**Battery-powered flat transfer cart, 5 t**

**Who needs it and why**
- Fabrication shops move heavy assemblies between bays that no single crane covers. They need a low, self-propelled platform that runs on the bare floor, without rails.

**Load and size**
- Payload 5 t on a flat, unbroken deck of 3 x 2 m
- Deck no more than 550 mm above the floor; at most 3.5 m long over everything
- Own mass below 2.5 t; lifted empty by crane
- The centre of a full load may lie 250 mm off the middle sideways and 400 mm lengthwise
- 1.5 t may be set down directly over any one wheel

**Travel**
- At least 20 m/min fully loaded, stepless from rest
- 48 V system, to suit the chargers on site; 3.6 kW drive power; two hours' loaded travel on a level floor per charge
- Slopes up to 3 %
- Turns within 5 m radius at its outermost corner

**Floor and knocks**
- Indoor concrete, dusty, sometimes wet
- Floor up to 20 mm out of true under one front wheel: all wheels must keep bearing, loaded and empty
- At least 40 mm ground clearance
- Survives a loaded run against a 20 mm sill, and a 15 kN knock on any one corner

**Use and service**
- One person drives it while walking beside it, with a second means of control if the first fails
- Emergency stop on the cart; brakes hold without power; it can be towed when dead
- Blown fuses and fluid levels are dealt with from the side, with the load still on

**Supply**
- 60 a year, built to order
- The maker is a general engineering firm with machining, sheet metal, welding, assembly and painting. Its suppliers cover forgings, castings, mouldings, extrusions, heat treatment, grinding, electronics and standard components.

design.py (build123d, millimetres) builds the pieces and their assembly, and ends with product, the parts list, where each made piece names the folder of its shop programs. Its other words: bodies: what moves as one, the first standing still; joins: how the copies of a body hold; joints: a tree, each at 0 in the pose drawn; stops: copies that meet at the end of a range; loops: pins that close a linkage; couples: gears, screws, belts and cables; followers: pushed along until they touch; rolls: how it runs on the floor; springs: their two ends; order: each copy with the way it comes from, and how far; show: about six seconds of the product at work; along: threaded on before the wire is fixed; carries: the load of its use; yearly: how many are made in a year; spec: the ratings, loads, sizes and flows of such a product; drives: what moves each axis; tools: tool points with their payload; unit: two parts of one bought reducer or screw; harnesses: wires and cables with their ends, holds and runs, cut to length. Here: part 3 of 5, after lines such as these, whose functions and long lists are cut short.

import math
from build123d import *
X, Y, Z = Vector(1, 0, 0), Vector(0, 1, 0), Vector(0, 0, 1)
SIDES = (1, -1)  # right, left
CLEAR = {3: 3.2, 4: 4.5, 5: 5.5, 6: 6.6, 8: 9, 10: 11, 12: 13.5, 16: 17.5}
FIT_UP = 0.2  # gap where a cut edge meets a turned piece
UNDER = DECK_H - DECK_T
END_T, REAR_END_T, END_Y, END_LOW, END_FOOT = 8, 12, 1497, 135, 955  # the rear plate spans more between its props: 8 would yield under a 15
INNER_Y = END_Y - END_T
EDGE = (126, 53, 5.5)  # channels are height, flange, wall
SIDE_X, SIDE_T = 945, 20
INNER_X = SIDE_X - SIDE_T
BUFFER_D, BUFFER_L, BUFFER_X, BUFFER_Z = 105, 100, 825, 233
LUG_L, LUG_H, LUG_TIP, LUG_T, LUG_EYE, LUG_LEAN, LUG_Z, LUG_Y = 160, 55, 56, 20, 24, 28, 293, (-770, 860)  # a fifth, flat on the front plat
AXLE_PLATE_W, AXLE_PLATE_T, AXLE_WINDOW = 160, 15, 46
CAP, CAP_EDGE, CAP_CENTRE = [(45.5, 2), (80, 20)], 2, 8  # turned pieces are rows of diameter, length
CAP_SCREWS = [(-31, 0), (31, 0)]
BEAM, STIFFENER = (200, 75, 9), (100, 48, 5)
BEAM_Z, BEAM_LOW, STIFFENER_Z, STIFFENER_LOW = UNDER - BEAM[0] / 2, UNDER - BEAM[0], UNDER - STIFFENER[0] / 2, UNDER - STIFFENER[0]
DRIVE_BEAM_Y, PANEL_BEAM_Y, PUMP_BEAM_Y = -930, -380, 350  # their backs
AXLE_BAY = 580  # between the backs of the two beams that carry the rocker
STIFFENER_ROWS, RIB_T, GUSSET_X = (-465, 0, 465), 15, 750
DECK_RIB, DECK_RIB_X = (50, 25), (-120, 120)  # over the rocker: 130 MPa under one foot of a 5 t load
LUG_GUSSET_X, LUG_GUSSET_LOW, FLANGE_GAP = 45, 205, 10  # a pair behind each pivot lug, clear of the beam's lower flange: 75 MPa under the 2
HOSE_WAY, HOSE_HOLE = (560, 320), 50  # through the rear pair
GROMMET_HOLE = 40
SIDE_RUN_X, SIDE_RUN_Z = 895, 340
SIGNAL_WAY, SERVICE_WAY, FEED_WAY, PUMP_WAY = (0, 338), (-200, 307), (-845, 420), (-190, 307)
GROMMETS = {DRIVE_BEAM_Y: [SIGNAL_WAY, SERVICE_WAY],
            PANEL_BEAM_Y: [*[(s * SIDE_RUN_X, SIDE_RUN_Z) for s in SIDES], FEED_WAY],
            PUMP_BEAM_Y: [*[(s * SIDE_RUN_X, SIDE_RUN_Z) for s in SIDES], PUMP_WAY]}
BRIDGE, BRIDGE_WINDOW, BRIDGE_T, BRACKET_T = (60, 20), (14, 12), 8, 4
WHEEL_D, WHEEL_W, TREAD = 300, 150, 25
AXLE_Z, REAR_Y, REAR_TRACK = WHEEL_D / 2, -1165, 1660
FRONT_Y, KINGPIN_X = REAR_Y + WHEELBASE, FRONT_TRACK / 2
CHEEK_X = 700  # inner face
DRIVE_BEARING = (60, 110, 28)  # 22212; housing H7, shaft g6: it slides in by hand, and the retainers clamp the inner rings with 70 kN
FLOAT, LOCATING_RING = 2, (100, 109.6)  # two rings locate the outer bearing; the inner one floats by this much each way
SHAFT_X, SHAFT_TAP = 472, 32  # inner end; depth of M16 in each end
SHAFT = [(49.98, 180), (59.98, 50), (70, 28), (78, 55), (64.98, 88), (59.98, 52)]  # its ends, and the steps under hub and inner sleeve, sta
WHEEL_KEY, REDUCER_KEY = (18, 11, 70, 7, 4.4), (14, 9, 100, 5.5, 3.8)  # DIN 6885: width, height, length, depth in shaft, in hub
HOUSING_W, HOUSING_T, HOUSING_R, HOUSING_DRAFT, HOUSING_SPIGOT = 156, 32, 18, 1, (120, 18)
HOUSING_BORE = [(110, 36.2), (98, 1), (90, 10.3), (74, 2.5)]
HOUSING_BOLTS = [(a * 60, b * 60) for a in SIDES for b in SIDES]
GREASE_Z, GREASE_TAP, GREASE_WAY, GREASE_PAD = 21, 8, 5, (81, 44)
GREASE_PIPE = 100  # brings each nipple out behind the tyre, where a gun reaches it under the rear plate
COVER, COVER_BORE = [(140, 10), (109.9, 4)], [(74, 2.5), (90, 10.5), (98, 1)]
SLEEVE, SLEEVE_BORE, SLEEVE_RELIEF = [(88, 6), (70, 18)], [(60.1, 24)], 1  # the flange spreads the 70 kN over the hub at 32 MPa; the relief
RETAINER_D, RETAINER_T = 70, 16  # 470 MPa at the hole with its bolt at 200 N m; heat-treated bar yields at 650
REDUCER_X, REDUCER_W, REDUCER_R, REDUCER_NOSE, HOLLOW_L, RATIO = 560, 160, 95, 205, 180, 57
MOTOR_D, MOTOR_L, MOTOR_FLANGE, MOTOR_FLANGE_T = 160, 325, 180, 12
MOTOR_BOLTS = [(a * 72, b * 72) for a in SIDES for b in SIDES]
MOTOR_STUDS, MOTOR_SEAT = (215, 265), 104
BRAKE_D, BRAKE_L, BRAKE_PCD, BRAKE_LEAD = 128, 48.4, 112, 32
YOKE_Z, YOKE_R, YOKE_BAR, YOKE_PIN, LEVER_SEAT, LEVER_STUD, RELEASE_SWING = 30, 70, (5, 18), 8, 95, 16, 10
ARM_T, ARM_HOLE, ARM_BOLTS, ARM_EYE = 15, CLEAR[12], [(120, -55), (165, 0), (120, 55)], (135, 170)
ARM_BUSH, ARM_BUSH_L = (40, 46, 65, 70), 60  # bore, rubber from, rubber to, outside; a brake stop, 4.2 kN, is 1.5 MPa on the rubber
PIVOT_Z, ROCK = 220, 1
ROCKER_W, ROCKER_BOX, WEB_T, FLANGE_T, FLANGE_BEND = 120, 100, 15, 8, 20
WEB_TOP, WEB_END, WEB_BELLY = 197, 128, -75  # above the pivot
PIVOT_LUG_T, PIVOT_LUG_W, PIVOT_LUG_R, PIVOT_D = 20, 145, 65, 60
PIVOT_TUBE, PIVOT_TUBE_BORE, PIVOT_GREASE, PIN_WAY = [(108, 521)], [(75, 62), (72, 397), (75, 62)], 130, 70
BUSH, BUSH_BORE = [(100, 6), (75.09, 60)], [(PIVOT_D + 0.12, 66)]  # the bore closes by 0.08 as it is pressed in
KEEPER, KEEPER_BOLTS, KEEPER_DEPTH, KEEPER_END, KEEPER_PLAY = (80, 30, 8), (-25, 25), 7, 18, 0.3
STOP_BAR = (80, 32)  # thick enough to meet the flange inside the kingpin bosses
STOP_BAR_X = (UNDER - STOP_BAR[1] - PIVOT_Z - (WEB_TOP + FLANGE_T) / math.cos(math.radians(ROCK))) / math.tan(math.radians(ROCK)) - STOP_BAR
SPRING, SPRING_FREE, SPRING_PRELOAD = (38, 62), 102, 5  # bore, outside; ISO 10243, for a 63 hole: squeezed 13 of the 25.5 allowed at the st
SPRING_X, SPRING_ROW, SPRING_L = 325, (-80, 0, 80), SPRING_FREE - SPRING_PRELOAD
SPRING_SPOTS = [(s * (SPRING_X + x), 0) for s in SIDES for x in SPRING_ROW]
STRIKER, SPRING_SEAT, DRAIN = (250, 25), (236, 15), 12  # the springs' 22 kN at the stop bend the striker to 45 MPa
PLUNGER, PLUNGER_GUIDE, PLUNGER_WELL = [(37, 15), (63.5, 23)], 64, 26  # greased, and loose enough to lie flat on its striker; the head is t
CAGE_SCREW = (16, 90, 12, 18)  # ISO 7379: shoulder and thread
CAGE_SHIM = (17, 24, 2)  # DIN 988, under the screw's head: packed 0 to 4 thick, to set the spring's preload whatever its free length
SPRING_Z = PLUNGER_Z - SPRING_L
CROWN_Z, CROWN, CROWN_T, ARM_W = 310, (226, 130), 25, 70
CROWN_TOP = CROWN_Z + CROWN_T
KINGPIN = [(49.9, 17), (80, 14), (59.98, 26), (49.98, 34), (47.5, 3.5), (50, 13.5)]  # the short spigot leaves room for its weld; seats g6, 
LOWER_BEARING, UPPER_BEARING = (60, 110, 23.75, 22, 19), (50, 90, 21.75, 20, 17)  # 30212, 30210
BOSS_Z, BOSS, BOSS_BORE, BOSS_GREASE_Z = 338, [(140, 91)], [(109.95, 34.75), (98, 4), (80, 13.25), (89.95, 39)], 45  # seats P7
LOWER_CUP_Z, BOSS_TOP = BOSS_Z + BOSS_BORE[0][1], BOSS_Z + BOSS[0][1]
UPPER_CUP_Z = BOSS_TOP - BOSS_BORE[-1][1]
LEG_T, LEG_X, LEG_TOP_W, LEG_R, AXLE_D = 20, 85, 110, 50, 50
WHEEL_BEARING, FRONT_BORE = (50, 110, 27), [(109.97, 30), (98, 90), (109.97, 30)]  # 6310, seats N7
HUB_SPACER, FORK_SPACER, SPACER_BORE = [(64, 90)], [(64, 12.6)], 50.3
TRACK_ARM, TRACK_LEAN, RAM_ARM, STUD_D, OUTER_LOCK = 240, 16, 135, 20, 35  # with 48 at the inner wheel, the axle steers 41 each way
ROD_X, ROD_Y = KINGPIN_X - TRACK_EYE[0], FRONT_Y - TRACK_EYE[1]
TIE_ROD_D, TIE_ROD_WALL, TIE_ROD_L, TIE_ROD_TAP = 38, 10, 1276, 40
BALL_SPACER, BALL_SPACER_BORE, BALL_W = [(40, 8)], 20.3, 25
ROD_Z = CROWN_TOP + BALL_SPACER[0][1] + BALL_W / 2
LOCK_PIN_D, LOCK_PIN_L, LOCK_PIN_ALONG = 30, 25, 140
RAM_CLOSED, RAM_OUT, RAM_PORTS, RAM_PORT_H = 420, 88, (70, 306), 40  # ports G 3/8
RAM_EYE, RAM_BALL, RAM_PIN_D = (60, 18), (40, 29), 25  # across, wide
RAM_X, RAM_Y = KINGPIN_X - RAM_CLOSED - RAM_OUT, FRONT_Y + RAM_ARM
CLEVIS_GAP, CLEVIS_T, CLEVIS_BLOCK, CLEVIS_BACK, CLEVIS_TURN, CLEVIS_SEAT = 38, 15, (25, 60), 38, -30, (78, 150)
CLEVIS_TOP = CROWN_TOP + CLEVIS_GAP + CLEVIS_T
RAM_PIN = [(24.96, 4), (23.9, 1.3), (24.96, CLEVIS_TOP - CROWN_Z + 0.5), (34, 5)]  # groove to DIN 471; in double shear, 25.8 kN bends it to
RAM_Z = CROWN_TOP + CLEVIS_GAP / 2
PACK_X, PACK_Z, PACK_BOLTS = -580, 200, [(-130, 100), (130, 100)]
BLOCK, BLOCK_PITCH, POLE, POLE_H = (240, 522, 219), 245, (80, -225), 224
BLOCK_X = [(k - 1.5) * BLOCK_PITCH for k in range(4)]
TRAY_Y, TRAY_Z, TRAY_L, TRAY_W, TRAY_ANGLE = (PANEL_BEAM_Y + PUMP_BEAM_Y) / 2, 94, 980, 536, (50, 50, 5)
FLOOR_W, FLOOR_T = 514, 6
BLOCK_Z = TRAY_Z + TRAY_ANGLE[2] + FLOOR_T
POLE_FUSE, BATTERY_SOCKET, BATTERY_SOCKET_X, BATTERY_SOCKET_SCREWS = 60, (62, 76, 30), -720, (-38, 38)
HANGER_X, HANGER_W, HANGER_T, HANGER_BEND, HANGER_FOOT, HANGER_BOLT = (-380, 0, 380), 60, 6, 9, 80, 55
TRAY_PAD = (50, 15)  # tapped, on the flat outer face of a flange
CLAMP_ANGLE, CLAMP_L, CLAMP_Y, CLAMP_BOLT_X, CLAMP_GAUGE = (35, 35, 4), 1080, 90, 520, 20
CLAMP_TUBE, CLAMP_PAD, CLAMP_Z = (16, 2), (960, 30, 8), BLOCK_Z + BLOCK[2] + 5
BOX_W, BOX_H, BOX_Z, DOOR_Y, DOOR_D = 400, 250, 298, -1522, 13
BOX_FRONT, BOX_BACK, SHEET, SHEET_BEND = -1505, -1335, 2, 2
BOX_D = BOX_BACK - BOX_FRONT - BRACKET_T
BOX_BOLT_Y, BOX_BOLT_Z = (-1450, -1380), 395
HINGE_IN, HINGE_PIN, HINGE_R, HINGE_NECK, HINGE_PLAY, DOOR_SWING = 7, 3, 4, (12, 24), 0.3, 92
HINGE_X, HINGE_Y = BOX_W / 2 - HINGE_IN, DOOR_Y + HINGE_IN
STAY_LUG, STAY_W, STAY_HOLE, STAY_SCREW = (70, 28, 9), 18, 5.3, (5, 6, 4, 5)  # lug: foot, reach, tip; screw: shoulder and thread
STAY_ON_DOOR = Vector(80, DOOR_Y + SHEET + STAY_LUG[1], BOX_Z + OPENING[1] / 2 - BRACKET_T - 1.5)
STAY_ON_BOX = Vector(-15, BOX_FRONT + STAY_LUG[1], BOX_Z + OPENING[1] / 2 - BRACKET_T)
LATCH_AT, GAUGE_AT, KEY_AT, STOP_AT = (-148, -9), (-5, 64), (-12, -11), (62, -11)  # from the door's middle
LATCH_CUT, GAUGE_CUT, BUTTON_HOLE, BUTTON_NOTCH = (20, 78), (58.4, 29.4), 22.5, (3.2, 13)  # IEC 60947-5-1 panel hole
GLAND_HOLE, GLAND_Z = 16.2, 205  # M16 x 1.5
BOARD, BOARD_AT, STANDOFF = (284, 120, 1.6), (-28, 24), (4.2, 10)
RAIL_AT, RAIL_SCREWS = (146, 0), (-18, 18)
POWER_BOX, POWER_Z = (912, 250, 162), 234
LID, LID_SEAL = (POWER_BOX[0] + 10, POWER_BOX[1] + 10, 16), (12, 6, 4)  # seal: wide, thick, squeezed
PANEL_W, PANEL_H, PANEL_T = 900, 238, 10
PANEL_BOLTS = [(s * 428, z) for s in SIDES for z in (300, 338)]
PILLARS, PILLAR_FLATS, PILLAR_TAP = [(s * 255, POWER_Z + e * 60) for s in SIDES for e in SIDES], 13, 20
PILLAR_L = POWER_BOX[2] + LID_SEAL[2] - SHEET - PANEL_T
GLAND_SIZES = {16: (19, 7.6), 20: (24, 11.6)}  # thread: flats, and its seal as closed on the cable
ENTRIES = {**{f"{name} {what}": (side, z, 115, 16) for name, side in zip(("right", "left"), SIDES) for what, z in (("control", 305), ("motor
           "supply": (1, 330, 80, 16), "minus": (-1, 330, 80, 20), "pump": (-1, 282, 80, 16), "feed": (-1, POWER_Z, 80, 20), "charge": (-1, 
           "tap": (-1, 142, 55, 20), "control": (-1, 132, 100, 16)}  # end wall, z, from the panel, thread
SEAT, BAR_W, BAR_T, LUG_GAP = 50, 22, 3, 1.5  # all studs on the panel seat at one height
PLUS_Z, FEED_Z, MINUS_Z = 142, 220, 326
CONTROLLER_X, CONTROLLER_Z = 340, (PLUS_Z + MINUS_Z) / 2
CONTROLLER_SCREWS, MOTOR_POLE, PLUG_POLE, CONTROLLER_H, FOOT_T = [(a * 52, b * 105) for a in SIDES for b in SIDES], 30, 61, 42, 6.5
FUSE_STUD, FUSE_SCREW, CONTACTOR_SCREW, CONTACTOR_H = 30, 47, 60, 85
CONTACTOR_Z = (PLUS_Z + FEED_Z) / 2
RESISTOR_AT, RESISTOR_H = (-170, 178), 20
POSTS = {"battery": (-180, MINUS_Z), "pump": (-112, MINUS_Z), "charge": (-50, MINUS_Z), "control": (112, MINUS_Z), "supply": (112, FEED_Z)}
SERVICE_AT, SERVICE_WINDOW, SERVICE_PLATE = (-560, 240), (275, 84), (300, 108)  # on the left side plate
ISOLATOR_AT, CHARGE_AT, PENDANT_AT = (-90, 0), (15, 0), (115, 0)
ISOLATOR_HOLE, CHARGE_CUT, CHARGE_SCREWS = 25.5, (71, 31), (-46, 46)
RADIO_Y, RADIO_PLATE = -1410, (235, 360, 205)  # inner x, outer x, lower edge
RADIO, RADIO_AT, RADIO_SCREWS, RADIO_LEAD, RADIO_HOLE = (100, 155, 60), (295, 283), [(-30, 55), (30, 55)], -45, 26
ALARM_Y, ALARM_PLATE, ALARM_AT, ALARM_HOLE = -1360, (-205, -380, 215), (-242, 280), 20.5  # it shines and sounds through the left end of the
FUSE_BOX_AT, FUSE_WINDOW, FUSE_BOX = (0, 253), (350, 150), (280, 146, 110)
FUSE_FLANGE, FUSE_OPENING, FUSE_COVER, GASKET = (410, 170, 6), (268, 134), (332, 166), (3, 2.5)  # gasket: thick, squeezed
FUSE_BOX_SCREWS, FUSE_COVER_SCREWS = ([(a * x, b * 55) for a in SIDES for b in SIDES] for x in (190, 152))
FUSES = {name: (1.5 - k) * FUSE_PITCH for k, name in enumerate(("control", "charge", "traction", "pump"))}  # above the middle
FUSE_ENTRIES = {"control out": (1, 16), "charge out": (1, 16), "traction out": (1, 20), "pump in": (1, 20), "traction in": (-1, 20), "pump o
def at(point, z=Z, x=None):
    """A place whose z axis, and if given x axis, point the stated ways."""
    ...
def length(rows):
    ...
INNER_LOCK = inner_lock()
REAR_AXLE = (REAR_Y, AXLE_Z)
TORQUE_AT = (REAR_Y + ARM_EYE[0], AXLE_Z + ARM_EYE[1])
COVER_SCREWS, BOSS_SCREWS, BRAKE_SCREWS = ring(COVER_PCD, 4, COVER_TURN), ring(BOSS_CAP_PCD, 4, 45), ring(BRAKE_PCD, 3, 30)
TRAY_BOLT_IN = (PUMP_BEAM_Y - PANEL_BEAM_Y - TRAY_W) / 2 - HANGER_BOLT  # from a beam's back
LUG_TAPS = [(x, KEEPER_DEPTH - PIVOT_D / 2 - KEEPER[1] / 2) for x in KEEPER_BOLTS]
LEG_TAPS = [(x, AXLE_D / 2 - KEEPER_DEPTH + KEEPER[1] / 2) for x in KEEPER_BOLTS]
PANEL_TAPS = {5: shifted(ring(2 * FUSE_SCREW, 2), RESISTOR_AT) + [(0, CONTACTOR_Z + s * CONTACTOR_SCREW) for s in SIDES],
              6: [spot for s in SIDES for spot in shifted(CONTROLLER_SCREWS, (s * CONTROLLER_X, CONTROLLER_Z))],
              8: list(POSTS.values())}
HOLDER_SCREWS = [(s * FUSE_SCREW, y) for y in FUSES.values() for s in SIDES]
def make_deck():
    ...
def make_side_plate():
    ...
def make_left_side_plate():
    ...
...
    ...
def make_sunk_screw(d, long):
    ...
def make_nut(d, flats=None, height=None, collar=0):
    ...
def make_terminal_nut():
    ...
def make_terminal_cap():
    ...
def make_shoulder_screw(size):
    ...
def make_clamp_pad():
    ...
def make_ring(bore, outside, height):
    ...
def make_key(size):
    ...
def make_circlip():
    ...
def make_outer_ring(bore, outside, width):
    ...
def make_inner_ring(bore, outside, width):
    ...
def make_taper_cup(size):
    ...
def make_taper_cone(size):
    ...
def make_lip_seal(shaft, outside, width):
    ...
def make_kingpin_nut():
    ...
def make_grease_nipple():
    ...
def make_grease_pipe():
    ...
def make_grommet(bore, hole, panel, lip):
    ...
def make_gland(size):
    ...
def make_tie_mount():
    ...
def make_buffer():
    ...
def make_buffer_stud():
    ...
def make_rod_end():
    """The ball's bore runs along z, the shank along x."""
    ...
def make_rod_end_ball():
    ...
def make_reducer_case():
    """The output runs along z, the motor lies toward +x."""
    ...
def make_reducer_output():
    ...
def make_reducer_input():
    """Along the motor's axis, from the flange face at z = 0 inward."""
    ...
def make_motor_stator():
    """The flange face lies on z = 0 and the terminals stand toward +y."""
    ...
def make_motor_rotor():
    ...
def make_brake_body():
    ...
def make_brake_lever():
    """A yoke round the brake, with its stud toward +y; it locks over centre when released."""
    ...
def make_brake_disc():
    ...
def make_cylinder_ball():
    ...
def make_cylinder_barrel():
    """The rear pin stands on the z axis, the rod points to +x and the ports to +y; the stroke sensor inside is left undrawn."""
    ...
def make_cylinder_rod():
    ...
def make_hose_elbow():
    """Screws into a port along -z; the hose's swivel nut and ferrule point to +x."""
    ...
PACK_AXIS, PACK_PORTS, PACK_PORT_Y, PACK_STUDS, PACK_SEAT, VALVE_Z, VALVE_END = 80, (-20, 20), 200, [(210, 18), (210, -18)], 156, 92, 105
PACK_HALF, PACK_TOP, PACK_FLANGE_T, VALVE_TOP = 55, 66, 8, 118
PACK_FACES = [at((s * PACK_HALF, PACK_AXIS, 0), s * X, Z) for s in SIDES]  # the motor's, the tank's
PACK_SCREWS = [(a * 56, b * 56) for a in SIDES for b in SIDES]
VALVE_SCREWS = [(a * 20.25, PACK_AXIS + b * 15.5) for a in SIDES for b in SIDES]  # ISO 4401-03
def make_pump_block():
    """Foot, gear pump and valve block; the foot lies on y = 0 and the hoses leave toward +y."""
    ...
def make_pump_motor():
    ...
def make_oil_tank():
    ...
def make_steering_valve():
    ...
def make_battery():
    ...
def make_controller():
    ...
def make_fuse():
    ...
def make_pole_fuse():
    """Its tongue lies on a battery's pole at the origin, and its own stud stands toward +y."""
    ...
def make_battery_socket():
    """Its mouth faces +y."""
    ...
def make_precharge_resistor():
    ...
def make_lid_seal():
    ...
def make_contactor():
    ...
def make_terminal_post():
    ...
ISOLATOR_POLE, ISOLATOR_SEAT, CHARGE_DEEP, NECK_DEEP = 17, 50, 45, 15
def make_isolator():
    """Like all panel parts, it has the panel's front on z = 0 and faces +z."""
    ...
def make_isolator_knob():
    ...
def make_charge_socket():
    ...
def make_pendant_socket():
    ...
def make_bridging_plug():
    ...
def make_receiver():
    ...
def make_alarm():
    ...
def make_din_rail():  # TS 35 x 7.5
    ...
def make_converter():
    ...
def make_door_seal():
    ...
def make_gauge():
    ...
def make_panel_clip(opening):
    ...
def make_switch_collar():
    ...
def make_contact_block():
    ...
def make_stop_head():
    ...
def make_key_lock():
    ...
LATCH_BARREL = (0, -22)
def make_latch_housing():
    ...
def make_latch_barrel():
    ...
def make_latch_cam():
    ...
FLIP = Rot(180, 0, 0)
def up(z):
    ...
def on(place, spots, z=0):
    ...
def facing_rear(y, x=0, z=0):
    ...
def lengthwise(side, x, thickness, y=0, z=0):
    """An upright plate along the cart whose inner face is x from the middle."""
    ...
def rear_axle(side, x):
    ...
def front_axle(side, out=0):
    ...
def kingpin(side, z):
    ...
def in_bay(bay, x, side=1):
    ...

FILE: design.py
def steering_stop(side):
    """Where the lock pin stands that the track arm's edge meets at the inner lock."""
    arm = Rot(0, 0, -side * (INNER_LOCK + TRACK_LEAN))
    return Pos(side * KINGPIN_X, FRONT_Y, PIVOT_Z + WEB_END - FLANGE_T - LOCK_PIN_L) * arm * Pos(-side * (ARM_W + LOCK_PIN_D) / 2, -LOCK_PIN_ALONG)


HOUSINGS = [at((s * (x - HOUSING_T), REAR_Y, AXLE_Z), s * X, -Y) for s in SIDES for x in (INNER_X, CHEEK_X)]  # outer, inner
GREASE_SEATS = [place * at((GREASE_PAD[0], 0, GREASE_Z), X) for place in HOUSINGS]
SHAFT_ENDS = [place for s in SIDES for place in (rear_axle(s, INNER_X + FLOAT), rear_axle(s, REDUCER_X - HOLLOW_L / 2) * FLIP)]
MOTORS = [at((s * REDUCER_X, REAR_Y + REDUCER_NOSE, AXLE_Z), Y, -X) for s in SIDES]
BRAKES = [place * up(MOTOR_L) * Rot(0, 0, 90 * s) for place, s in zip(MOTORS, SIDES)]
CAPS = [rear_axle(s, SIDE_X + AXLE_PLATE_T - CAP[0][1]) for s in SIDES]
BUFFERS = [at((s * BUFFER_X, y, BUFFER_Z), e * Y) for e, y in ((-1, -INNER_Y - REAR_END_T), (1, END_Y)) for s in SIDES]
BUFFER_SEATS = [at((s * BUFFER_X, e * INNER_Y, BUFFER_Z), -e * Y) for e in (-1, 1) for s in SIDES]  # for their nuts, inside the end plates
ARM_X = REDUCER_X + REDUCER_W / 2
ARM_EYES = [at((s * (ARM_X + (ARM_T - ARM_BUSH_L) / 2), *TORQUE_AT), s * X) for s in SIDES]
SPRINGS = on(Pos(0, FRONT_Y), SPRING_SPOTS, SPRING_Z)
KEEPERS = [*[at((s * (KINGPIN_X - LEG_X - LEG_T), FRONT_Y, AXLE_Z + LEG_TAPS[0][1]), -s * X, Y) for s in SIDES], facing_rear(FRONT_Y - AXLE_BAY / 2, 0, PIVOT_Z + LUG_TAPS[0][1])]
RAM = Pos(RAM_X, RAM_Y, RAM_Z)
RAM_PINS = [Pos(x, RAM_Y, 0) for x in (KINGPIN_X, RAM_X)]
CLEVISES = [place * Rot(0, 0, turn) for place, turn in zip(RAM_PINS, (CLEVIS_TURN, 180))]
ELBOWS = [RAM * at((x, RAM_PORT_H, 0), Y, -Z) for x in RAM_PORTS]
BALLS = [at((s * ROD_X, ROD_Y, 0), Z, -s * X) for s in SIDES]
PACK = Pos(PACK_X, PUMP_BEAM_Y, PACK_Z)
BLOCKS = [Pos(x, TRAY_Y, BLOCK_Z) for x in BLOCK_X]
POLES = [block * Pos(s * POLE[0], POLE[1], POLE_H) for block in BLOCKS for s in (-1, 1)]  # plus, minus
BATTERY_STUDS = [*POLES, POLES[0] * Pos(0, POLE_FUSE)]
BATTERY_PLUG = at((BATTERY_SOCKET_X, PANEL_BEAM_Y + TRAY_BOLT_IN, BEAM_LOW), -Z, -X)
HANGERS = [at((x, TRAY_Y + e * TRAY_W / 2, BEAM_LOW - TRAY_PAD[1]), -Z, -e * X) for e in (-1, 1) for x in HANGER_X]
CLAMP_BARS = [Pos(0, TRAY_Y + e * CLAMP_Y - CLAMP_GAUGE, CLAMP_Z) for e in SIDES]
PIVOT = at((0, FRONT_Y + length(PIVOT_TUBE) / 2, PIVOT_Z), -Y, -Z)
CLAMP_BOLTS = [Pos(s * CLAMP_BOLT_X, TRAY_Y + e * CLAMP_Y, 0) for e in SIDES for s in SIDES]
POWER, PANEL = facing_rear(PANEL_BEAM_Y, 0, POWER_Z), facing_rear(PANEL_BEAM_Y - SHEET - PANEL_T)
POWER_LID = POWER * up(POWER_BOX[2] + LID_SEAL[2] + SHEET) * FLIP
FUSE_PAN = at((FUSE_BOX[2] - SIDE_X, *FUSE_BOX_AT), -X, -Y)
FUSE_FACE = FUSE_PAN * up(FUSE_BOX[2] + FUSE_FLANGE[2])
GLAND_SEATS = {**{name: (POWER * entry(name), size) for name, (*_, size) in ENTRIES.items()}, **{name: (FUSE_PAN * fuse_entry(name), size) for name, (_, size) in FUSE_ENTRIES.items()}}
POWER_GLANDS = {size: {name: place for name, (place, d) in GLAND_SEATS.items() if d == size} for size in GLAND_SIZES}
CONTROLLERS = on(PANEL, [(s * CONTROLLER_X, CONTROLLER_Z) for s in SIDES])
FUSE_AT = {name: FUSE_PAN * Pos(0, y, SHEET) for name, y in FUSES.items()}
SERVICE, RADIO_BRACKET, ALARM_BRACKET = at((-SIDE_X - BRACKET_T, *SERVICE_AT), -X, -Y), facing_rear(RADIO_Y), facing_rear(ALARM_Y)
ISOLATOR, CHARGE, PENDANT = on(SERVICE, [ISOLATOR_AT, CHARGE_AT, PENDANT_AT])
RECEIVER, ALARM = RADIO_BRACKET * Pos(*RADIO_AT), ALARM_BRACKET * Pos(*ALARM_AT)
BOX, DOOR = facing_rear(BOX_BACK, 0, BOX_Z), facing_rear(DOOR_Y, 0, BOX_Z)
LATCH, GAUGE, KEY, STOP = on(DOOR, [LATCH_AT, GAUGE_AT, KEY_AT, STOP_AT])
GLANDS = on(BOX, BOX_BACK_HOLES[GLAND_HOLE])
BOX_BOLTS = [at((0, y, BOX_BOLT_Z), s * X) for s in SIDES for y in BOX_BOLT_Y]
MOUNTS = [at((95, BOX_FRONT + 65, BOX_Z + BOX_H / 2 - SHEET), -Z, Y), at((115, DOOR_Y + SHEET, BOX_Z + 40), Y, Z)]

# Studs that take a cable lug: the copy, and the face under the lug
STUDS = {
    "contactor in": ("Contactor-1", PANEL * Pos(0, FEED_Z, SEAT)),
    "contactor out": ("Contactor-1", PANEL * Pos(0, PLUS_Z, SEAT + BAR_T)),
    "plus bar": ("Motor controller-2", PANEL * Pos(-CONTROLLER_X, PLUS_Z, SEAT + BAR_T)),
    **{name: (f"{name.split()[0].capitalize()} fuse-1", FUSE_AT[name.split()[0]] * Pos(side * FUSE_STUD, 0, SEAT + BAR_T * (name == "traction in"))) for name, (side, _) in FUSE_ENTRIES.items()},
    **{f"{name} post": (f"Terminal post-{k}", PANEL * Pos(x, z, SEAT + BAR_T * (z == MINUS_Z))) for k, (name, (x, z)) in enumerate(POSTS.items(), 1)},
    **{f"isolator {k}": ("Isolator-1", ISOLATOR * FLIP * Pos(s * ISOLATOR_POLE, 0, ISOLATOR_SEAT)) for k, s in enumerate(SIDES, 1)},
    **{f"pump {k}": ("Pump motor-1", PACK * at((x, PACK_SEAT, z), Y)) for k, (x, z) in enumerate(PACK_STUDS, 1)},
    **{f"controller {k} {j}": (f"Motor controller-{k}", place * Pos(0, s * MOTOR_POLE, SEAT)) for k, place in enumerate(CONTROLLERS, 1) for j, s in enumerate(SIDES, 1)},
    **{f"motor {k} {j}": (f"Motor stator-{k}", place * at((0, MOTOR_SEAT, z), Y)) for k, place in enumerate(MOTORS, 1) for j, z in enumerate(MOTOR_STUDS, 1)},
}
CAPPED = [name for name, (copy, _) in STUDS.items() if copy.startswith(("Isolator", "Pump motor", "Motor stator"))]  # those outside the boxes
STACKED = ("contactor in", "supply post")  # these take a second, small lug on top

# Tie bridges: what each is welded to, its foot, the way it stands, the way the bundle runs, the bundle's diameter
AXLE_FLANGE_Y, PANEL_FLANGE_Y = FRONT_Y - AXLE_BAY / 2 - 30, PANEL_BEAM_Y + BEAM[1] / 2
TIES = {
    "trunk": ("Motor bay stiffener-2", (0, -820, STIFFENER_LOW), -Z, Y, 19),
    "right branch": ("Motor bay stiffener-3", (STIFFENER_ROWS[2], -650, STIFFENER_LOW), -Z, X, 18),
    "left branch": ("Motor bay stiffener-1", (STIFFENER_ROWS[0], -650, STIFFENER_LOW), -Z, X, 14),
    **{f"{name} {k}": (plate, (side * INNER_X, y, SIDE_RUN_Z), -side * X, Y, 7) for name, plate, side in (("valve", "Left side plate-1", -1), ("sensor", "Side plate-1", 1))
       for k, y in enumerate((-480, -150, 200), 1)},
    **{f"valve {k}": ("Pump beam-1", (x, PUMP_BEAM_Y, SIDE_RUN_Z), Y, X, 7) for k, x in enumerate((-760, -400), 4)},
    "sensor 4": ("Pump bay stiffener-2", (STIFFENER_ROWS[2], 480, STIFFENER_LOW), -Z, X, 7),
    "sensor 5": ("Axle beam-1", (260, AXLE_FLANGE_Y, BEAM_LOW), -Z, Y, 7),
    "service 1": ("Box bearer-2", (-BOX_W / 2 - STIFFENER[1] / 2, -1130, STIFFENER_LOW), -Z, Y, 11),
    "service 2": ("Drive beam-1", (SERVICE_WAY[0], DRIVE_BEAM_Y + 44, BEAM_LOW + BEAM[2]), Z, Y, 11),
    "service 3": ("Motor bay stiffener-1", (STIFFENER_ROWS[0], -790, STIFFENER_LOW), -Z, X, 11),
    **{f"feed {k}": ("Left side plate-1", (-INNER_X, y, FEED_WAY[1]), X, Y, 16) for k, y in enumerate((-170, 80), 1)},
    "fused": ("Panel beam-1", (-815, PANEL_FLANGE_Y, BEAM_LOW), -Z, Y, 21),
    "charge": ("Panel beam-1", (-860, PANEL_FLANGE_Y, BEAM_LOW), -Z, Y, 7),
    **{f"pump {k}": ("Pump beam-1", (x, PUMP_BEAM_Y - 55, BEAM_LOW + BEAM[2]), Z, X, 13) for k, x in enumerate((-640, -320), 1)},
    **{f"battery {k}": ("Clamp bar-2", (x, TRAY_Y - CLAMP_Y - CLAMP_GAUGE, CLAMP_Z + 14), -Y, X, 12) for k, x in enumerate((340, 0, -340), 1)},
    "hoses 1": ("Axle beam-1", (-380, AXLE_FLANGE_Y - 30, BEAM_LOW), -Z, X, 22),
    "hoses 2": ("Axle beam-1", (420, AXLE_FLANGE_Y, BEAM_LOW), -Z, Y, 22),
}


def bridge_place(foot, stands, along):
    return at(foot, along.cross(stands), along) * up(-BRIDGE_T / 2)


def copies(piece, places):
    return [place * piece for place in places]


if __name__ == "__main__":
    assembly = Compound(children=[
        at((0, 0, UNDER), Z, Y) * make_deck(),  # Deck-1
        lengthwise(1, INNER_X, SIDE_T) * make_side_plate(),  # Side plate-1
        lengthwise(-1, INNER_X, SIDE_T) * make_left_side_plate(),  # Left side plate-1
        *copies(make_cheek(), [lengthwise(s, CHEEK_X, SIDE_T) for s in SIDES]),  # Cheek
        facing_rear(-INNER_Y) * make_rear_plate(),  # Rear plate-1
        facing_rear(END_Y) * make_front_plate(),  # Front plate-1
        *copies(make_edge_channel(), [at((s * (SIDE_X + EDGE[1]), 0, UNDER - EDGE[0] / 2), -s * X, Y) for s in SIDES]),  # Edge channel
        at((0, DRIVE_BEAM_Y, BEAM_Z), Y, -X) * make_drive_beam(),  # Drive beam-1
        at((0, PANEL_BEAM_Y, BEAM_Z), Y, -X) * make_panel_beam(),  # Panel beam-1
        facing_rear(PUMP_BEAM_Y, 0, BEAM_Z) * make_pump_beam(),  # Pump beam-1
        *copies(make_axle_beam(), [at((0, FRONT_Y + e * AXLE_BAY / 2, BEAM_Z), e * Y, X) for e in (-1, 1)]),  # Axle beam
        *copies(make_box_bearer(), [in_bay("rear", s * (BOX_W / 2 + WASHER[8][2]), s) for s in SIDES]),  # Box bearer
        *copies(make_motor_bay_stiffener(), [in_bay("motor", x - STIFFENER[1] / 2) for x in STIFFENER_ROWS]),  # Motor bay stiffener
        *copies(make_middle_stiffener(), [in_bay("battery", x - RIB_T / 2) for x in STIFFENER_ROWS]),  # Middle stiffener
        *copies(make_pump_bay_stiffener(), [in_bay("pump", x - STIFFENER[1] / 2) for x in STIFFENER_ROWS[::2]]),  # Pump bay stiffener
        *copies(make_lifting_lug(), [Pos(s * SIDE_X, y, LUG_Z) * Rot(-math.copysign(LUG_LEAN, y), 0, 0) * Rot(0, 0, -90 * s) * up(-LUG_T / 2) for s in SIDES for y in LUG_Y] + [Pos(0, END_Y, LUG_Z - LUG_T / 2)]),  # Lifting lug
        *copies(make_axle_plate(), [lengthwise(s, SIDE_X, AXLE_PLATE_T, *REAR_AXLE) for s in SIDES]),  # Axle plate
        *copies(make_pivot_lug(), [facing_rear(FRONT_Y + y, 0, PIVOT_Z) for y in (PIVOT_LUG_T - AXLE_BAY / 2, AXLE_BAY / 2)]),  # Pivot lug
        *copies(make_rocker_stop(), [at((s * STOP_BAR_X, FRONT_Y, UNDER - STOP_BAR[1] / 2), Z, Y) for s in SIDES]),  # Rocker stop
        *copies(make_deck_rib(), [at((x, FRONT_Y, UNDER - DECK_RIB[1] / 2), Z, Y) for x in DECK_RIB_X]),  # Deck rib
        *copies(make_striker(), [Pos(s * SPRING_X, FRONT_Y, UNDER - STRIKER[1]) for s in SIDES]),  # Striker
        *copies(make_front_lug_gusset(), [lengthwise(s, LUG_GUSSET_X, RIB_T) for s in SIDES]),  # Front lug gusset
        *copies(make_rear_lug_gusset(), [lengthwise(s, LUG_GUSSET_X, RIB_T) for s in SIDES]),  # Rear lug gusset
        *copies(make_buffer_gusset(), [lengthwise(s, GUSSET_X, RIB_T) for s in SIDES]),  # Buffer gusset
        *copies(make_tie_bridge(), [bridge_place(*tie[1:4]) for tie in TIES.values()]),  # Tie bridge
        SERVICE * up(-BRACKET_T) * make_service_bracket(),  # Service bracket-1
        RADIO_BRACKET * up(-BRACKET_T) * make_receiver_bracket(),  # Receiver bracket-1
        ALARM_BRACKET * up(-BRACKET_T) * make_alarm_bracket(),  # Alarm bracket-1
        *copies(make_torque_pin(), [at((s * (CHEEK_X + SIDE_T), *TORQUE_AT), -s * X) for s in SIDES]),  # Torque pin
        *copies(make_tray_pad(), [place * Pos(0, HANGER_BOLT, -TRAY_PAD[1]) for place in HANGERS]),  # Tray pad
        *copies(make_grommet(32, GROMMET_HOLE, BEAM[2], 2.2), [at((x, y, z), Y if y < 0 else -Y) for y, spots in GROMMETS.items() for x, z in spots]),  # Grommet
        *copies(make_grommet(42, HOSE_HOLE, RIB_T, 2.2), [lengthwise(s, LUG_GUSSET_X, RIB_T, *HOSE_WAY) for s in SIDES]),  # Hose grommet
        *copies(make_buffer(), BUFFERS),  # Buffer
        *copies(make_buffer_stud(), BUFFERS),  # Buffer stud
        *copies(make_ring(*WASHER[16]), BUFFER_SEATS),  # Buffer washer

        *copies(make_nut(16, collar=4.8), [place * up(WASHER[16][2]) for place in BUFFER_SEATS]),  # Buffer nut
        *copies(make_axle_cap(), CAPS),  # Axle cap
        *copies(make_sunk_screw(6, 30), [spot for place in CAPS for spot in on(place, CAP_SCREWS, length(CAP))]),  # Axle cap screw

        *copies(make_drive_wheel_core(), [rear_axle(s, REAR_TRACK / 2) for s in SIDES]),  # Drive wheel core
        *copies(make_tyre(), [rear_axle(s, REAR_TRACK / 2) for s in SIDES]),  # Drive tyre
        *copies(make_tyre_band(), [rear_axle(s, (REAR_TRACK - WHEEL_W) / 2) for s in SIDES]),  # Tyre band
        *copies(make_drive_shaft(), [rear_axle(s, SHAFT_X) for s in SIDES]),  # Drive shaft
        *copies(make_key(WHEEL_KEY), [rear_axle(s, REAR_TRACK / 2) * at((SHAFT[4][0] / 2 - WHEEL_KEY[3], 0, 0), X, Z) for s in SIDES]),  # Wheel key
        *copies(make_key(REDUCER_KEY), [rear_axle(s, REDUCER_X) * at((SHAFT[0][0] / 2 - REDUCER_KEY[3], 0, 0), X, Z) for s in SIDES]),  # Reducer key
        *copies(make_bearing_housing(), HOUSINGS),  # Bearing housing
        *copies(make_outer_ring(*DRIVE_BEARING), [place * up(COVER[1][1] + FLOAT) for place in HOUSINGS]),  # Drive bearing outer ring
        *copies(make_inner_ring(*DRIVE_BEARING), [place * up(COVER[1][1] + FLOAT) for place in HOUSINGS]),  # Drive bearing inner ring
        *copies(make_locating_ring(), [place * up(COVER[1][1] + z) for place in HOUSINGS[::2] for z in (FLOAT + DRIVE_BEARING[2], 0)]),  # Locating ring
        *copies(make_bearing_cover(), [place * up(-COVER[0][1]) for place in HOUSINGS]),  # Bearing cover
        *copies(make_lip_seal(70, 90, 10), [place * up(COVER_BORE[0][1] - COVER[0][1]) for place in HOUSINGS]),  # Shaft seal
        *copies(make_lip_seal(70, 90, 10), [place * up(length(HOUSING_BORE[:3])) * FLIP for place in HOUSINGS[1::2]]),  # Shaft seal
        *copies(make_cap_screw(6, 20), [spot * FLIP for place in HOUSINGS for spot in on(place, COVER_SCREWS, -COVER[0][1])]),  # Cover screw
        *copies(make_cap_screw(16, 50), [spot * FLIP for place in HOUSINGS for spot in on(place, HOUSING_BOLTS)]),  # Housing bolt
        *copies(make_grease_pipe(), GREASE_SEATS),  # Grease pipe
        *copies(make_grease_nipple(), [place * up(GREASE_PIPE) for place in GREASE_SEATS]),  # Grease nipple
        *copies(make_shaft_sleeve(), [place * up(COVER[1][1] + FLOAT - length(SLEEVE)) for place in HOUSINGS]),  # Shaft sleeve
        *copies(make_shaft_retainer(), SHAFT_ENDS),  # Shaft retainer
        *copies(make_ring(*LOCK_WASHER), [place * up(RETAINER_T) for place in SHAFT_ENDS]),  # Retainer washer
        *copies(make_hex_bolt(16, 45), [place * up(RETAINER_T + LOCK_WASHER[2]) for place in SHAFT_ENDS]),  # Retainer bolt
        *copies(make_reducer_case(), [rear_axle(s, REDUCER_X) for s in SIDES]),  # Reducer case
        *copies(make_reducer_output(), [rear_axle(s, REDUCER_X) for s in SIDES]),  # Reducer output
        *copies(make_reducer_input(), MOTORS),  # Reducer input
        *copies(make_motor_stator(), MOTORS),  # Motor stator
        *copies(make_motor_rotor(), MOTORS),  # Motor rotor
        *copies(make_cap_screw(10, 25), [spot for place in MOTORS for spot in on(place, MOTOR_BOLTS, MOTOR_FLANGE_T)]),  # Motor bolt
        *copies(make_brake_body(), BRAKES),  # Brake body
        *copies(make_brake_lever(), BRAKES),  # Brake lever
        *copies(make_release_handle(), [place * at((0, LEVER_SEAT, YOKE_Z), Y) for place in BRAKES]),  # Release handle
        *copies(make_brake_disc(), [place * up(MOTOR_L) for place in MOTORS]),  # Brake disc
        *copies(make_cap_screw(6, 60), [spot for place in BRAKES for spot in on(place, BRAKE_SCREWS, BRAKE_L)]),  # Brake screw
        *copies(make_torque_arm(), [lengthwise(s, ARM_X, ARM_T, *REAR_AXLE) for s in SIDES]),  # Torque arm
        *copies(make_torque_arm_boss(), ARM_EYES),  # Torque arm boss
        *copies(make_ring(*ARM_BUSH[2:], ARM_BUSH_L), ARM_EYES),  # Torque bush shell
        *copies(make_ring(*ARM_BUSH[1:3], ARM_BUSH_L), ARM_EYES),  # Torque arm bush
        *copies(make_ring(*ARM_BUSH[:2], ARM_BUSH_L), ARM_EYES),  # Torque bush core
        *copies(make_hex_bolt(12, 30), [spot for s in SIDES for spot in on(rear_axle(s, ARM_X), ARM_BOLTS, ARM_T)]),  # Torque arm bolt

        *copies(make_rocker_web(), [facing_rear(FRONT_Y + y, 0, PIVOT_Z) for y in (WEB_T - ROCKER_BOX / 2, ROCKER_BOX / 2)]),  # Rocker web
        Pos(0, FRONT_Y, PIVOT_Z + WEB_TOP) * make_rocker_top_flange(),  # Rocker top flange-1
        Pos(0, FRONT_Y, PIVOT_Z) * make_rocker_belly_flange(),  # Rocker belly flange-1
        *copies(make_spring_seat(), [Pos(s * SPRING_X, FRONT_Y, SPRING_Z - SPRING_SEAT[1]) for s in SIDES]),  # Spring seat
        *copies(make_ring(*SPRING, SPRING_L), SPRINGS),  # Rocker spring
        *copies(make_spring_plunger(), [place * up(SPRING_L - PLUNGER[0][1]) for place in SPRINGS]),  # Spring plunger
        *copies(make_ring(*CAGE_SHIM), [place * up(CAGE_SCREW[1] - CAGE_SHIM[2]) for place in SPRINGS]),  # Cage shim
        *copies(make_shoulder_screw(CAGE_SCREW), SPRINGS),  # Cage screw
        PIVOT * make_pivot_tube(),  # Pivot tube-1
        *copies(make_pivot_bush(), [at((0, FRONT_Y + e * (length(PIVOT_TUBE) / 2 + BUSH[0][1]), PIVOT_Z), -e * Y) for e in (-1, 1)]),  # Pivot bush
        *copies(make_pivot_shim(), [at((0, FRONT_Y + e * (AXLE_BAY / 2 - PIVOT_LUG_T), PIVOT_Z), -e * Y) for e in (-1, 1)]),  # Pivot shim
        at((0, FRONT_Y - AXLE_BAY / 2 - KEEPER_END, PIVOT_Z), Y, -Z) * make_rocker_pin(),  # Rocker pin-1
        *copies(make_keeper(), KEEPERS),  # Keeper
        *copies(make_hex_bolt(10, 25), [place * Pos(x, 0, KEEPER[2]) for place in KEEPERS for x in KEEPER_BOLTS]),  # Keeper bolt
        *copies(make_steering_stop(), [steering_stop(s) for s in SIDES]),  # Steering stop
        *copies(make_kingpin_boss(), [kingpin(s, BOSS_Z) for s in SIDES]),  # Kingpin boss
        *copies(make_grease_nipple(), [kingpin(s, BOSS_Z) * at((BOSS[0][0] / 2, 0, BOSS_GREASE_Z), X) for s in SIDES]),  # Grease nipple
        PIVOT * at((PIVOT_TUBE[0][0] / 2, 0, PIVOT_GREASE), X) * make_grease_nipple(),  # Grease nipple-7
        *copies(make_kingpin_cap(), [kingpin(s, BOSS_TOP) for s in SIDES]),  # Kingpin cap
        *copies(make_pan_screw(6, 12), [spot for s in SIDES for spot in on(kingpin(s, BOSS_TOP), BOSS_SCREWS, BRACKET_T)]),  # Kingpin cap screw
        *copies(make_lip_seal(80, 110, 10), [kingpin(s, BOSS_Z) for s in SIDES]),  # Kingpin seal
        *copies(make_taper_cup(LOWER_BEARING), [kingpin(s, LOWER_CUP_Z) * FLIP for s in SIDES]),  # Lower bearing outer ring
        *copies(make_taper_cone(LOWER_BEARING), [kingpin(s, LOWER_CUP_Z) * FLIP for s in SIDES]),  # Lower bearing inner ring
        *copies(make_taper_cup(UPPER_BEARING), [kingpin(s, UPPER_CUP_Z) for s in SIDES]),  # Upper bearing outer ring
        *copies(make_taper_cone(UPPER_BEARING), [kingpin(s, UPPER_CUP_Z) for s in SIDES]),  # Upper bearing inner ring
        *copies(make_kingpin_nut(), [kingpin(s, UPPER_CUP_Z + UPPER_BEARING[2]) for s in SIDES]),  # Kingpin nut
        *copies(make_kingpin(), [kingpin(s, CROWN_TOP - KINGPIN[0][1]) for s in SIDES]),  # Kingpin
        Pos(KINGPIN_X, FRONT_Y, CROWN_Z) * make_right_crown(),  # Right crown-1
        Pos(-KINGPIN_X, FRONT_Y, CROWN_Z) * make_left_crown(),  # Left crown-1
        *copies(make_fork_leg(), [lengthwise(s, KINGPIN_X + x, LEG_T, FRONT_Y, AXLE_Z) for s in SIDES for x in (LEG_X, -LEG_X - LEG_T)]),  # Fork leg
        *copies(make_front_axle(), [front_axle(s, -LEG_X - LEG_T - KEEPER_END) for s in SIDES]),  # Front axle
        *copies(make_front_wheel_core(), [front_axle(s) for s in SIDES]),  # Front wheel core
        *copies(make_tyre(), [front_axle(s) for s in SIDES]),  # Front tyre
        *copies(make_tyre_band(), [front_axle(s, -WHEEL_W / 2) for s in SIDES]),  # Tyre band
        *copies(make_outer_ring(*WHEEL_BEARING), [front_axle(s) * way * up(length(HUB_SPACER) / 2) for s in SIDES for way in (up(0), FLIP)]),  # Wheel bearing outer ring
        *copies(make_inner_ring(*WHEEL_BEARING), [front_axle(s) * way * up(length(HUB_SPACER) / 2) for s in SIDES for way in (up(0), FLIP)]),  # Wheel bearing inner ring
        *copies(make_hub_spacer(), [front_axle(s, -length(HUB_SPACER) / 2) for s in SIDES]),  # Hub spacer
        *copies(make_fork_spacer(), [front_axle(s) * way * up(length(HUB_SPACER) / 2 + WHEEL_BEARING[2]) for s in SIDES for way in (up(0), FLIP)]),  # Fork spacer
        at((0, ROD_Y, ROD_Z), X) * make_tie_rod(),  # Tie rod-1
        BALLS[0] * up(ROD_Z) * make_rod_end(),  # Right rod end-1
        BALLS[0] * up(ROD_Z) * make_rod_end_ball(),  # Right rod end ball-1
        BALLS[1] * up(ROD_Z) * make_rod_end(),  # Left rod end-1
        BALLS[1] * up(ROD_Z) * make_rod_end_ball(),  # Left rod end ball-1
        at((TIE_ROD_L / 2, ROD_Y, ROD_Z), X, Y) * make_nut(20, 30, 10),  # Right jam nut-1
        at((-TIE_ROD_L / 2, ROD_Y, ROD_Z), -X, Y) * make_nut(20, 30, 10),  # Left jam nut-1
        *copies(make_ball_spacer(), [place * up(CROWN_TOP) for place in BALLS]),  # Ball spacer
        *copies(make_hex_bolt(20, 90), [place * up(ROD_Z + BALL_W / 2) for place in BALLS]),  # Rod end bolt
        *copies(make_nut(20, collar=6), [place * up(CROWN_Z) * FLIP for place in BALLS]),  # Linkage nut
        RAM_PINS[1] * up(CROWN_Z) * make_cylinder_bracket(),  # Cylinder bracket-1
        *copies(make_clevis_block(), [place * Pos(CLEVIS_BACK + CLEVIS_BLOCK[0] / 2, 0, CROWN_TOP) for place in CLEVISES]),  # Clevis block
        *copies(make_clevis_cheek(), [place * up(CROWN_TOP + CLEVIS_GAP) for place in CLEVISES]),  # Clevis cheek
        *copies(make_cylinder_pin(), [place * up(CLEVIS_TOP - length(RAM_PIN[:3])) for place in RAM_PINS]),  # Cylinder pin
        *copies(make_ring(*WASHER[24]), [place * up(RAM_Z) * way * up(RAM_BALL[1] / 2) for place in RAM_PINS for way in (up(0), FLIP)]),  # Cylinder washer
        *copies(make_circlip(), [place * up(CLEVIS_TOP - length(RAM_PIN[1:3])) for place in RAM_PINS]),  # Circlip
        *copies(make_cylinder_ball(), [place * up(RAM_Z) for place in RAM_PINS]),  # Cylinder ball
        RAM * make_cylinder_barrel(),  # Cylinder barrel-1
        RAM * Pos(RAM_OUT, 0, 0) * make_cylinder_rod(),  # Cylinder rod-1
        *copies(make_hose_elbow(), ELBOWS),  # Hose elbow
        PACK * make_pump_block(),  # Pump block-1
        PACK * make_pump_motor(),  # Pump motor-1
        PACK * make_oil_tank(),  # Oil tank-1
        PACK * make_steering_valve(),  # Steering valve-1
        *copies(make_cap_screw(6, 20), [spot for face in PACK_FACES for spot in on(PACK * face, PACK_SCREWS, PACK_FLANGE_T)]),  # Pack screw
        *copies(make_cap_screw(5, 60), on(PACK, VALVE_SCREWS, VALVE_TOP)),  # Valve screw
        *copies(make_hex_bolt(8, 20), [PACK * at((x, 8, z), Y) for x, z in PACK_BOLTS]),  # Pack bolt

        *copies(make_tray_rail(), [at((0, TRAY_Y + e * TRAY_W / 2, TRAY_Z), Z, -e * X) for e in (-1, 1)]),  # Tray rail
        Pos(0, TRAY_Y, BLOCK_Z - FLOOR_T) * make_tray_floor(),  # Tray floor-1
        *copies(make_tray_end(), [at((s * TRAY_L / 2, TRAY_Y, TRAY_Z + TRAY_ANGLE[1]), -Z, s * Y) for s in SIDES]),  # Tray end
        *copies(make_tray_hanger(), HANGERS),  # Tray hanger
        *copies(make_ring(*WASHER[12]), [place * Pos(0, HANGER_BOLT, HANGER_T) for place in HANGERS]),  # Tray washer
        *copies(make_hex_bolt(12, 30), [place * Pos(0, HANGER_BOLT, HANGER_T + WASHER[12][2]) for place in HANGERS]),  # Tray bolt
        *copies(make_battery(), BLOCKS),  # Battery
        *copies(make_clamp_bar(), CLAMP_BARS),  # Clamp bar
        *copies(make_clamp_pad(), CLAMP_BARS),  # Clamp pad
        *copies(make_clamp_spacer(), [place * up(TRAY_Z + TRAY_ANGLE[1]) for place in CLAMP_BOLTS]),  # Clamp spacer
        *copies(make_hex_bolt(10, 220), [place * up(CLAMP_Z + CLAMP_ANGLE[2]) for place in CLAMP_BOLTS]),  # Clamp bolt
        *copies(make_nut(10, collar=3), [place * up(TRAY_Z + TRAY_ANGLE[1] - TRAY_ANGLE[2]) * FLIP for place in CLAMP_BOLTS]),  # Clamp nut
        POLES[0] * make_pole_fuse(),  # Main fuse-1
        *copies(make_terminal_nut(), [place * up(LUG_GAP) for place in BATTERY_STUDS]),  # Pole nut
        BATTERY_PLUG * make_battery_socket(),  # Battery socket-1
        *copies(make_cap_screw(6, 16), on(BATTERY_PLUG, [(x, 0) for x in BATTERY_SOCKET_SCREWS], FOOT_T)),  # Battery socket screw

        POWER * make_power_box(),  # Power box-1
        POWER_LID * make_power_lid(),  # Power lid-1
        POWER_LID * up(SHEET) * make_lid_seal(),  # Lid seal-1
        *copies(make_lid_pillar(), on(PANEL, PILLARS)),  # Lid pillar
        *copies(make_sunk_screw(6, 20), [place * FLIP for place in on(PANEL, PILLARS, -PANEL_T)]),  # Pillar screw
        *copies(make_pan_screw(6, 12), on(PANEL, PILLARS, PILLAR_L + SHEET)),  # Lid screw
        *copies(make_gland(20), POWER_GLANDS[20].values()),  # Power gland
        *copies(make_nut(20, 24, 3), [place * FLIP * up(SHEET) for place in POWER_GLANDS[20].values()]),  # Power gland nut
        PANEL * up(-PANEL_T) * make_power_panel(),  # Power panel-1
        *copies(make_hex_bolt(8, 25), on(PANEL, PANEL_BOLTS)),  # Panel bolt
        *copies(make_controller(), CONTROLLERS),  # Motor controller
        *copies(make_cap_screw(6, 16), [spot for place in CONTROLLERS for spot in on(place, CONTROLLER_SCREWS, FOOT_T)]),  # Controller screw
        PANEL * Pos(0, CONTACTOR_Z) * make_contactor(),  # Contactor-1
        PANEL * Pos(*RESISTOR_AT) * make_precharge_resistor(),  # Precharge resistor-1
        *copies(make_cap_screw(5, 16), on(PANEL, PANEL_TAPS[5], FOOT_T)),  # Switchgear screw
        *copies(make_terminal_post(), on(PANEL, PANEL_TAPS[8])),  # Terminal post
        PANEL * Pos(0, PLUS_Z, SEAT) * make_plus_busbar(),  # Plus busbar-1
        PANEL * Pos(0, MINUS_Z, SEAT) * make_minus_busbar(),  # Minus busbar-1
        FUSE_PAN * make_fuse_box(),  # Fuse box-1
        FUSE_PAN * up(FUSE_BOX[2]) * make_fuse_box_flange(),  # Fuse box flange-1
        FUSE_FACE * make_cover_gasket(),  # Cover gasket-1
        FUSE_FACE * up(GASKET[1]) * make_fuse_box_cover(),  # Fuse box cover-1
        *copies(make_pan_screw(6, 16), on(FUSE_FACE, FUSE_BOX_SCREWS) + on(FUSE_FACE, FUSE_COVER_SCREWS, GASKET[1] + BRACKET_T)),  # Fuse box screw
        FUSE_AT["control"] * make_fuse(),  # Control fuse-1
        FUSE_AT["charge"] * make_fuse(),  # Charge fuse-1
        FUSE_AT["traction"] * make_fuse(),  # Traction fuse-1
        FUSE_AT["pump"] * make_fuse(),  # Pump fuse-1
        *copies(make_cap_screw(5, 16), on(FUSE_PAN, HOLDER_SCREWS, SHEET + FOOT_T)),  # Holder screw
        *copies(make_nut(5, collar=1.5), [place * FLIP for place in on(FUSE_PAN, HOLDER_SCREWS)]),  # Holder nut
        FUSE_AT["charge"] * Pos(-FUSE_STUD, 0, SEAT) * Rot(0, 0, 90) * make_feed_busbar(),  # Feed busbar-1
        *copies(make_terminal_nut(), on(PANEL, [(CONTROLLER_X, PLUS_Z)] + [(s * CONTROLLER_X, MINUS_Z) for s in SIDES], SEAT + BAR_T)),  # Busbar nut
        *copies(make_terminal_nut(), [FUSE_AT[name] * Pos(-FUSE_STUD, 0, SEAT + BAR_T) for name in ("control", "charge")]),  # Busbar nut
        *copies(make_terminal_nut(), [place * up(LUG_GAP * (1 + (name in STACKED))) for name, (_, place) in STUDS.items()]),  # Lug nut
        *copies(make_terminal_cap(), [place * up(LUG_GAP) for place in BATTERY_STUDS + [STUDS[name][1] for name in CAPPED]]),  # Terminal cap
        ISOLATOR * make_isolator(),  # Isolator-1
        ISOLATOR * make_isolator_knob(),  # Isolator knob-1
        ISOLATOR * make_nut(25, 32, 6),  # Isolator nut-1
        CHARGE * make_charge_socket(),  # Charge socket-1
        *copies(make_pan_screw(4, 16), on(CHARGE, [(x, 0) for x in CHARGE_SCREWS], 4)),  # Socket screw
        *copies(make_nut(4, collar=1.8), [CHARGE * Pos(x, 0, -BRACKET_T) * FLIP for x in CHARGE_SCREWS]),  # Small nut
        PENDANT * make_pendant_socket(),  # Pendant socket-1
        PENDANT * make_bridging_plug(),  # Bridging plug-1
        RECEIVER * make_receiver(),  # Radio receiver-1
        *copies(make_cap_screw(5, 12), [place * FLIP for place in on(RECEIVER, RADIO_SCREWS, -BRACKET_T)]),  # Receiver screw
        ALARM * make_alarm(),  # Alarm-1
        ALARM * up(-BRACKET_T) * FLIP * make_nut(20, 24, 3),  # Alarm nut-1

        BOX * make_box(),  # Box-1
        BOX * up(BOX_D) * make_box_front(),  # Box front-1
        *copies(make_hinge_lug(), [Pos(HINGE_X, HINGE_Y, BOX_Z + s * (BOX_H / 2 - SHEET - 2 * HINGE_PLAY - BRACKET_T / 2) - BRACKET_T / 2) for s in SIDES]),  # Hinge lug
        *copies(make_ring(0, HINGE_PIN, 8), [at((HINGE_X, HINGE_Y, BOX_Z + s * BOX_H / 2), -s * Z) for s in SIDES]),  # Hinge pin
        *copies(make_stay_lug(), [Pos(STAY_ON_DOOR), Pos(STAY_ON_BOX)]),  # Stay lug
        *copies(make_shoulder_screw(STAY_SCREW), [Pos(STAY_ON_DOOR) * FLIP, Pos(STAY_ON_BOX) * FLIP]),  # Stay screw
        at(STAY_ON_DOOR, Z, stay_span(0)) * up(-BRACKET_T - FIT_UP) * make_door_stay(),  # Door stay-1
        *copies(make_ring(*WASHER[8]), [place * up(BOX_W / 2) for place in BOX_BOLTS]),  # Box shim
        *copies(make_hex_bolt(8, 20), [place * up(BOX_W / 2 + WASHER[8][2] + STIFFENER[2]) for place in BOX_BOLTS]),  # Box bolt
        *copies(make_nut(8, collar=2.4), [place * up(BOX_W / 2 - SHEET) * FLIP for place in BOX_BOLTS]),  # Box nut
        *copies(make_gland(16), [*[place * FLIP for place in GLANDS], *POWER_GLANDS[16].values()]),  # Cable gland
        *copies(make_nut(16, 19, 2.8), [*[place * up(SHEET) for place in GLANDS], *[place * FLIP * up(SHEET) for place in POWER_GLANDS[16].values()], PENDANT * up(-BRACKET_T) * FLIP]),  # Lock nut
        *copies(make_ring(3, *STANDOFF), on(BOX, BOX_BACK_HOLES[STANDOFF[0]])),  # Standoff
        BOX * Pos(*BOARD_AT, STANDOFF[1]) * make_relay_board(),  # Relay board-1
        *copies(make_pan_screw(3, 6), on(BOX, BOX_BACK_HOLES[STANDOFF[0]], STANDOFF[1] + BOARD[2])),  # Board screw
        BOX * Pos(*RAIL_AT, SHEET) * make_din_rail(),  # Mounting rail-1
        *copies(make_pan_screw(4, 10), on(BOX, BOX_BACK_HOLES[CLEAR[4]], SHEET + 1)),  # Rail screw
        *copies(make_nut(4, collar=1.8), [place * FLIP for place in on(BOX, BOX_BACK_HOLES[CLEAR[4]])]),  # Small nut
        BOX * Pos(*RAIL_AT, SHEET) * make_converter(),  # Converter-1
        *copies(make_tie_mount(), MOUNTS),  # Tie mount
        at((0, DOOR_Y, BOX_Z), Y, -X) * make_door(),  # Door-1
        DOOR * FLIP * up(SHEET) * make_door_seal(),  # Door seal-1
        GAUGE * make_gauge(),  # Battery gauge-1
        GAUGE * make_panel_clip(GAUGE_CUT),  # Gauge clip-1
        STOP * make_switch_collar(),  # Stop button collar-1
        STOP * make_stop_head(),  # Stop button head-1

        STOP * FLIP * up(SHEET) * make_nut(22, 27, 5),  # Stop button nut-1
        STOP * make_contact_block(),  # Stop button contacts-1
        KEY * make_switch_collar(),  # Key switch collar-1
        KEY * make_key_lock(),  # Key switch lock-1
        KEY * FLIP * up(SHEET) * make_nut(22, 27, 5),  # Key switch nut-1
        KEY * make_contact_block(),  # Key switch contacts-1
        LATCH * make_latch_housing(),  # Latch housing-1
        LATCH * make_panel_clip(LATCH_CUT),  # Latch clip-1
        LATCH * Pos(*LATCH_BARREL) * make_latch_barrel(),  # Latch barrel-1
        LATCH * Pos(*LATCH_BARREL) * make_latch_cam(),  # Latch cam-1
    ])


# ---------------------------------------------------------------- parts list

def n(piece, *numbers):
    return [f"{piece}-{k}" for k in numbers]


def lot(piece, count, k=1):
    """The k-th set of count copies."""
    return n(piece, *range((k - 1) * count + 1, k * count + 1))


def each(k, *pieces):
    return [f"{piece}-{k}" for piece in pieces]


def made(material, finish, *names):
    return {name: {"folder": name.lower().replace(" ", "_"), "material": material, "finish": finish} for name in names}


def bought(what, material, finish, grams, threads=()):
    return {"bought": what, "material": material, "finish": finish, "grams": grams, **({"threads": list(threads)} if threads else {})}
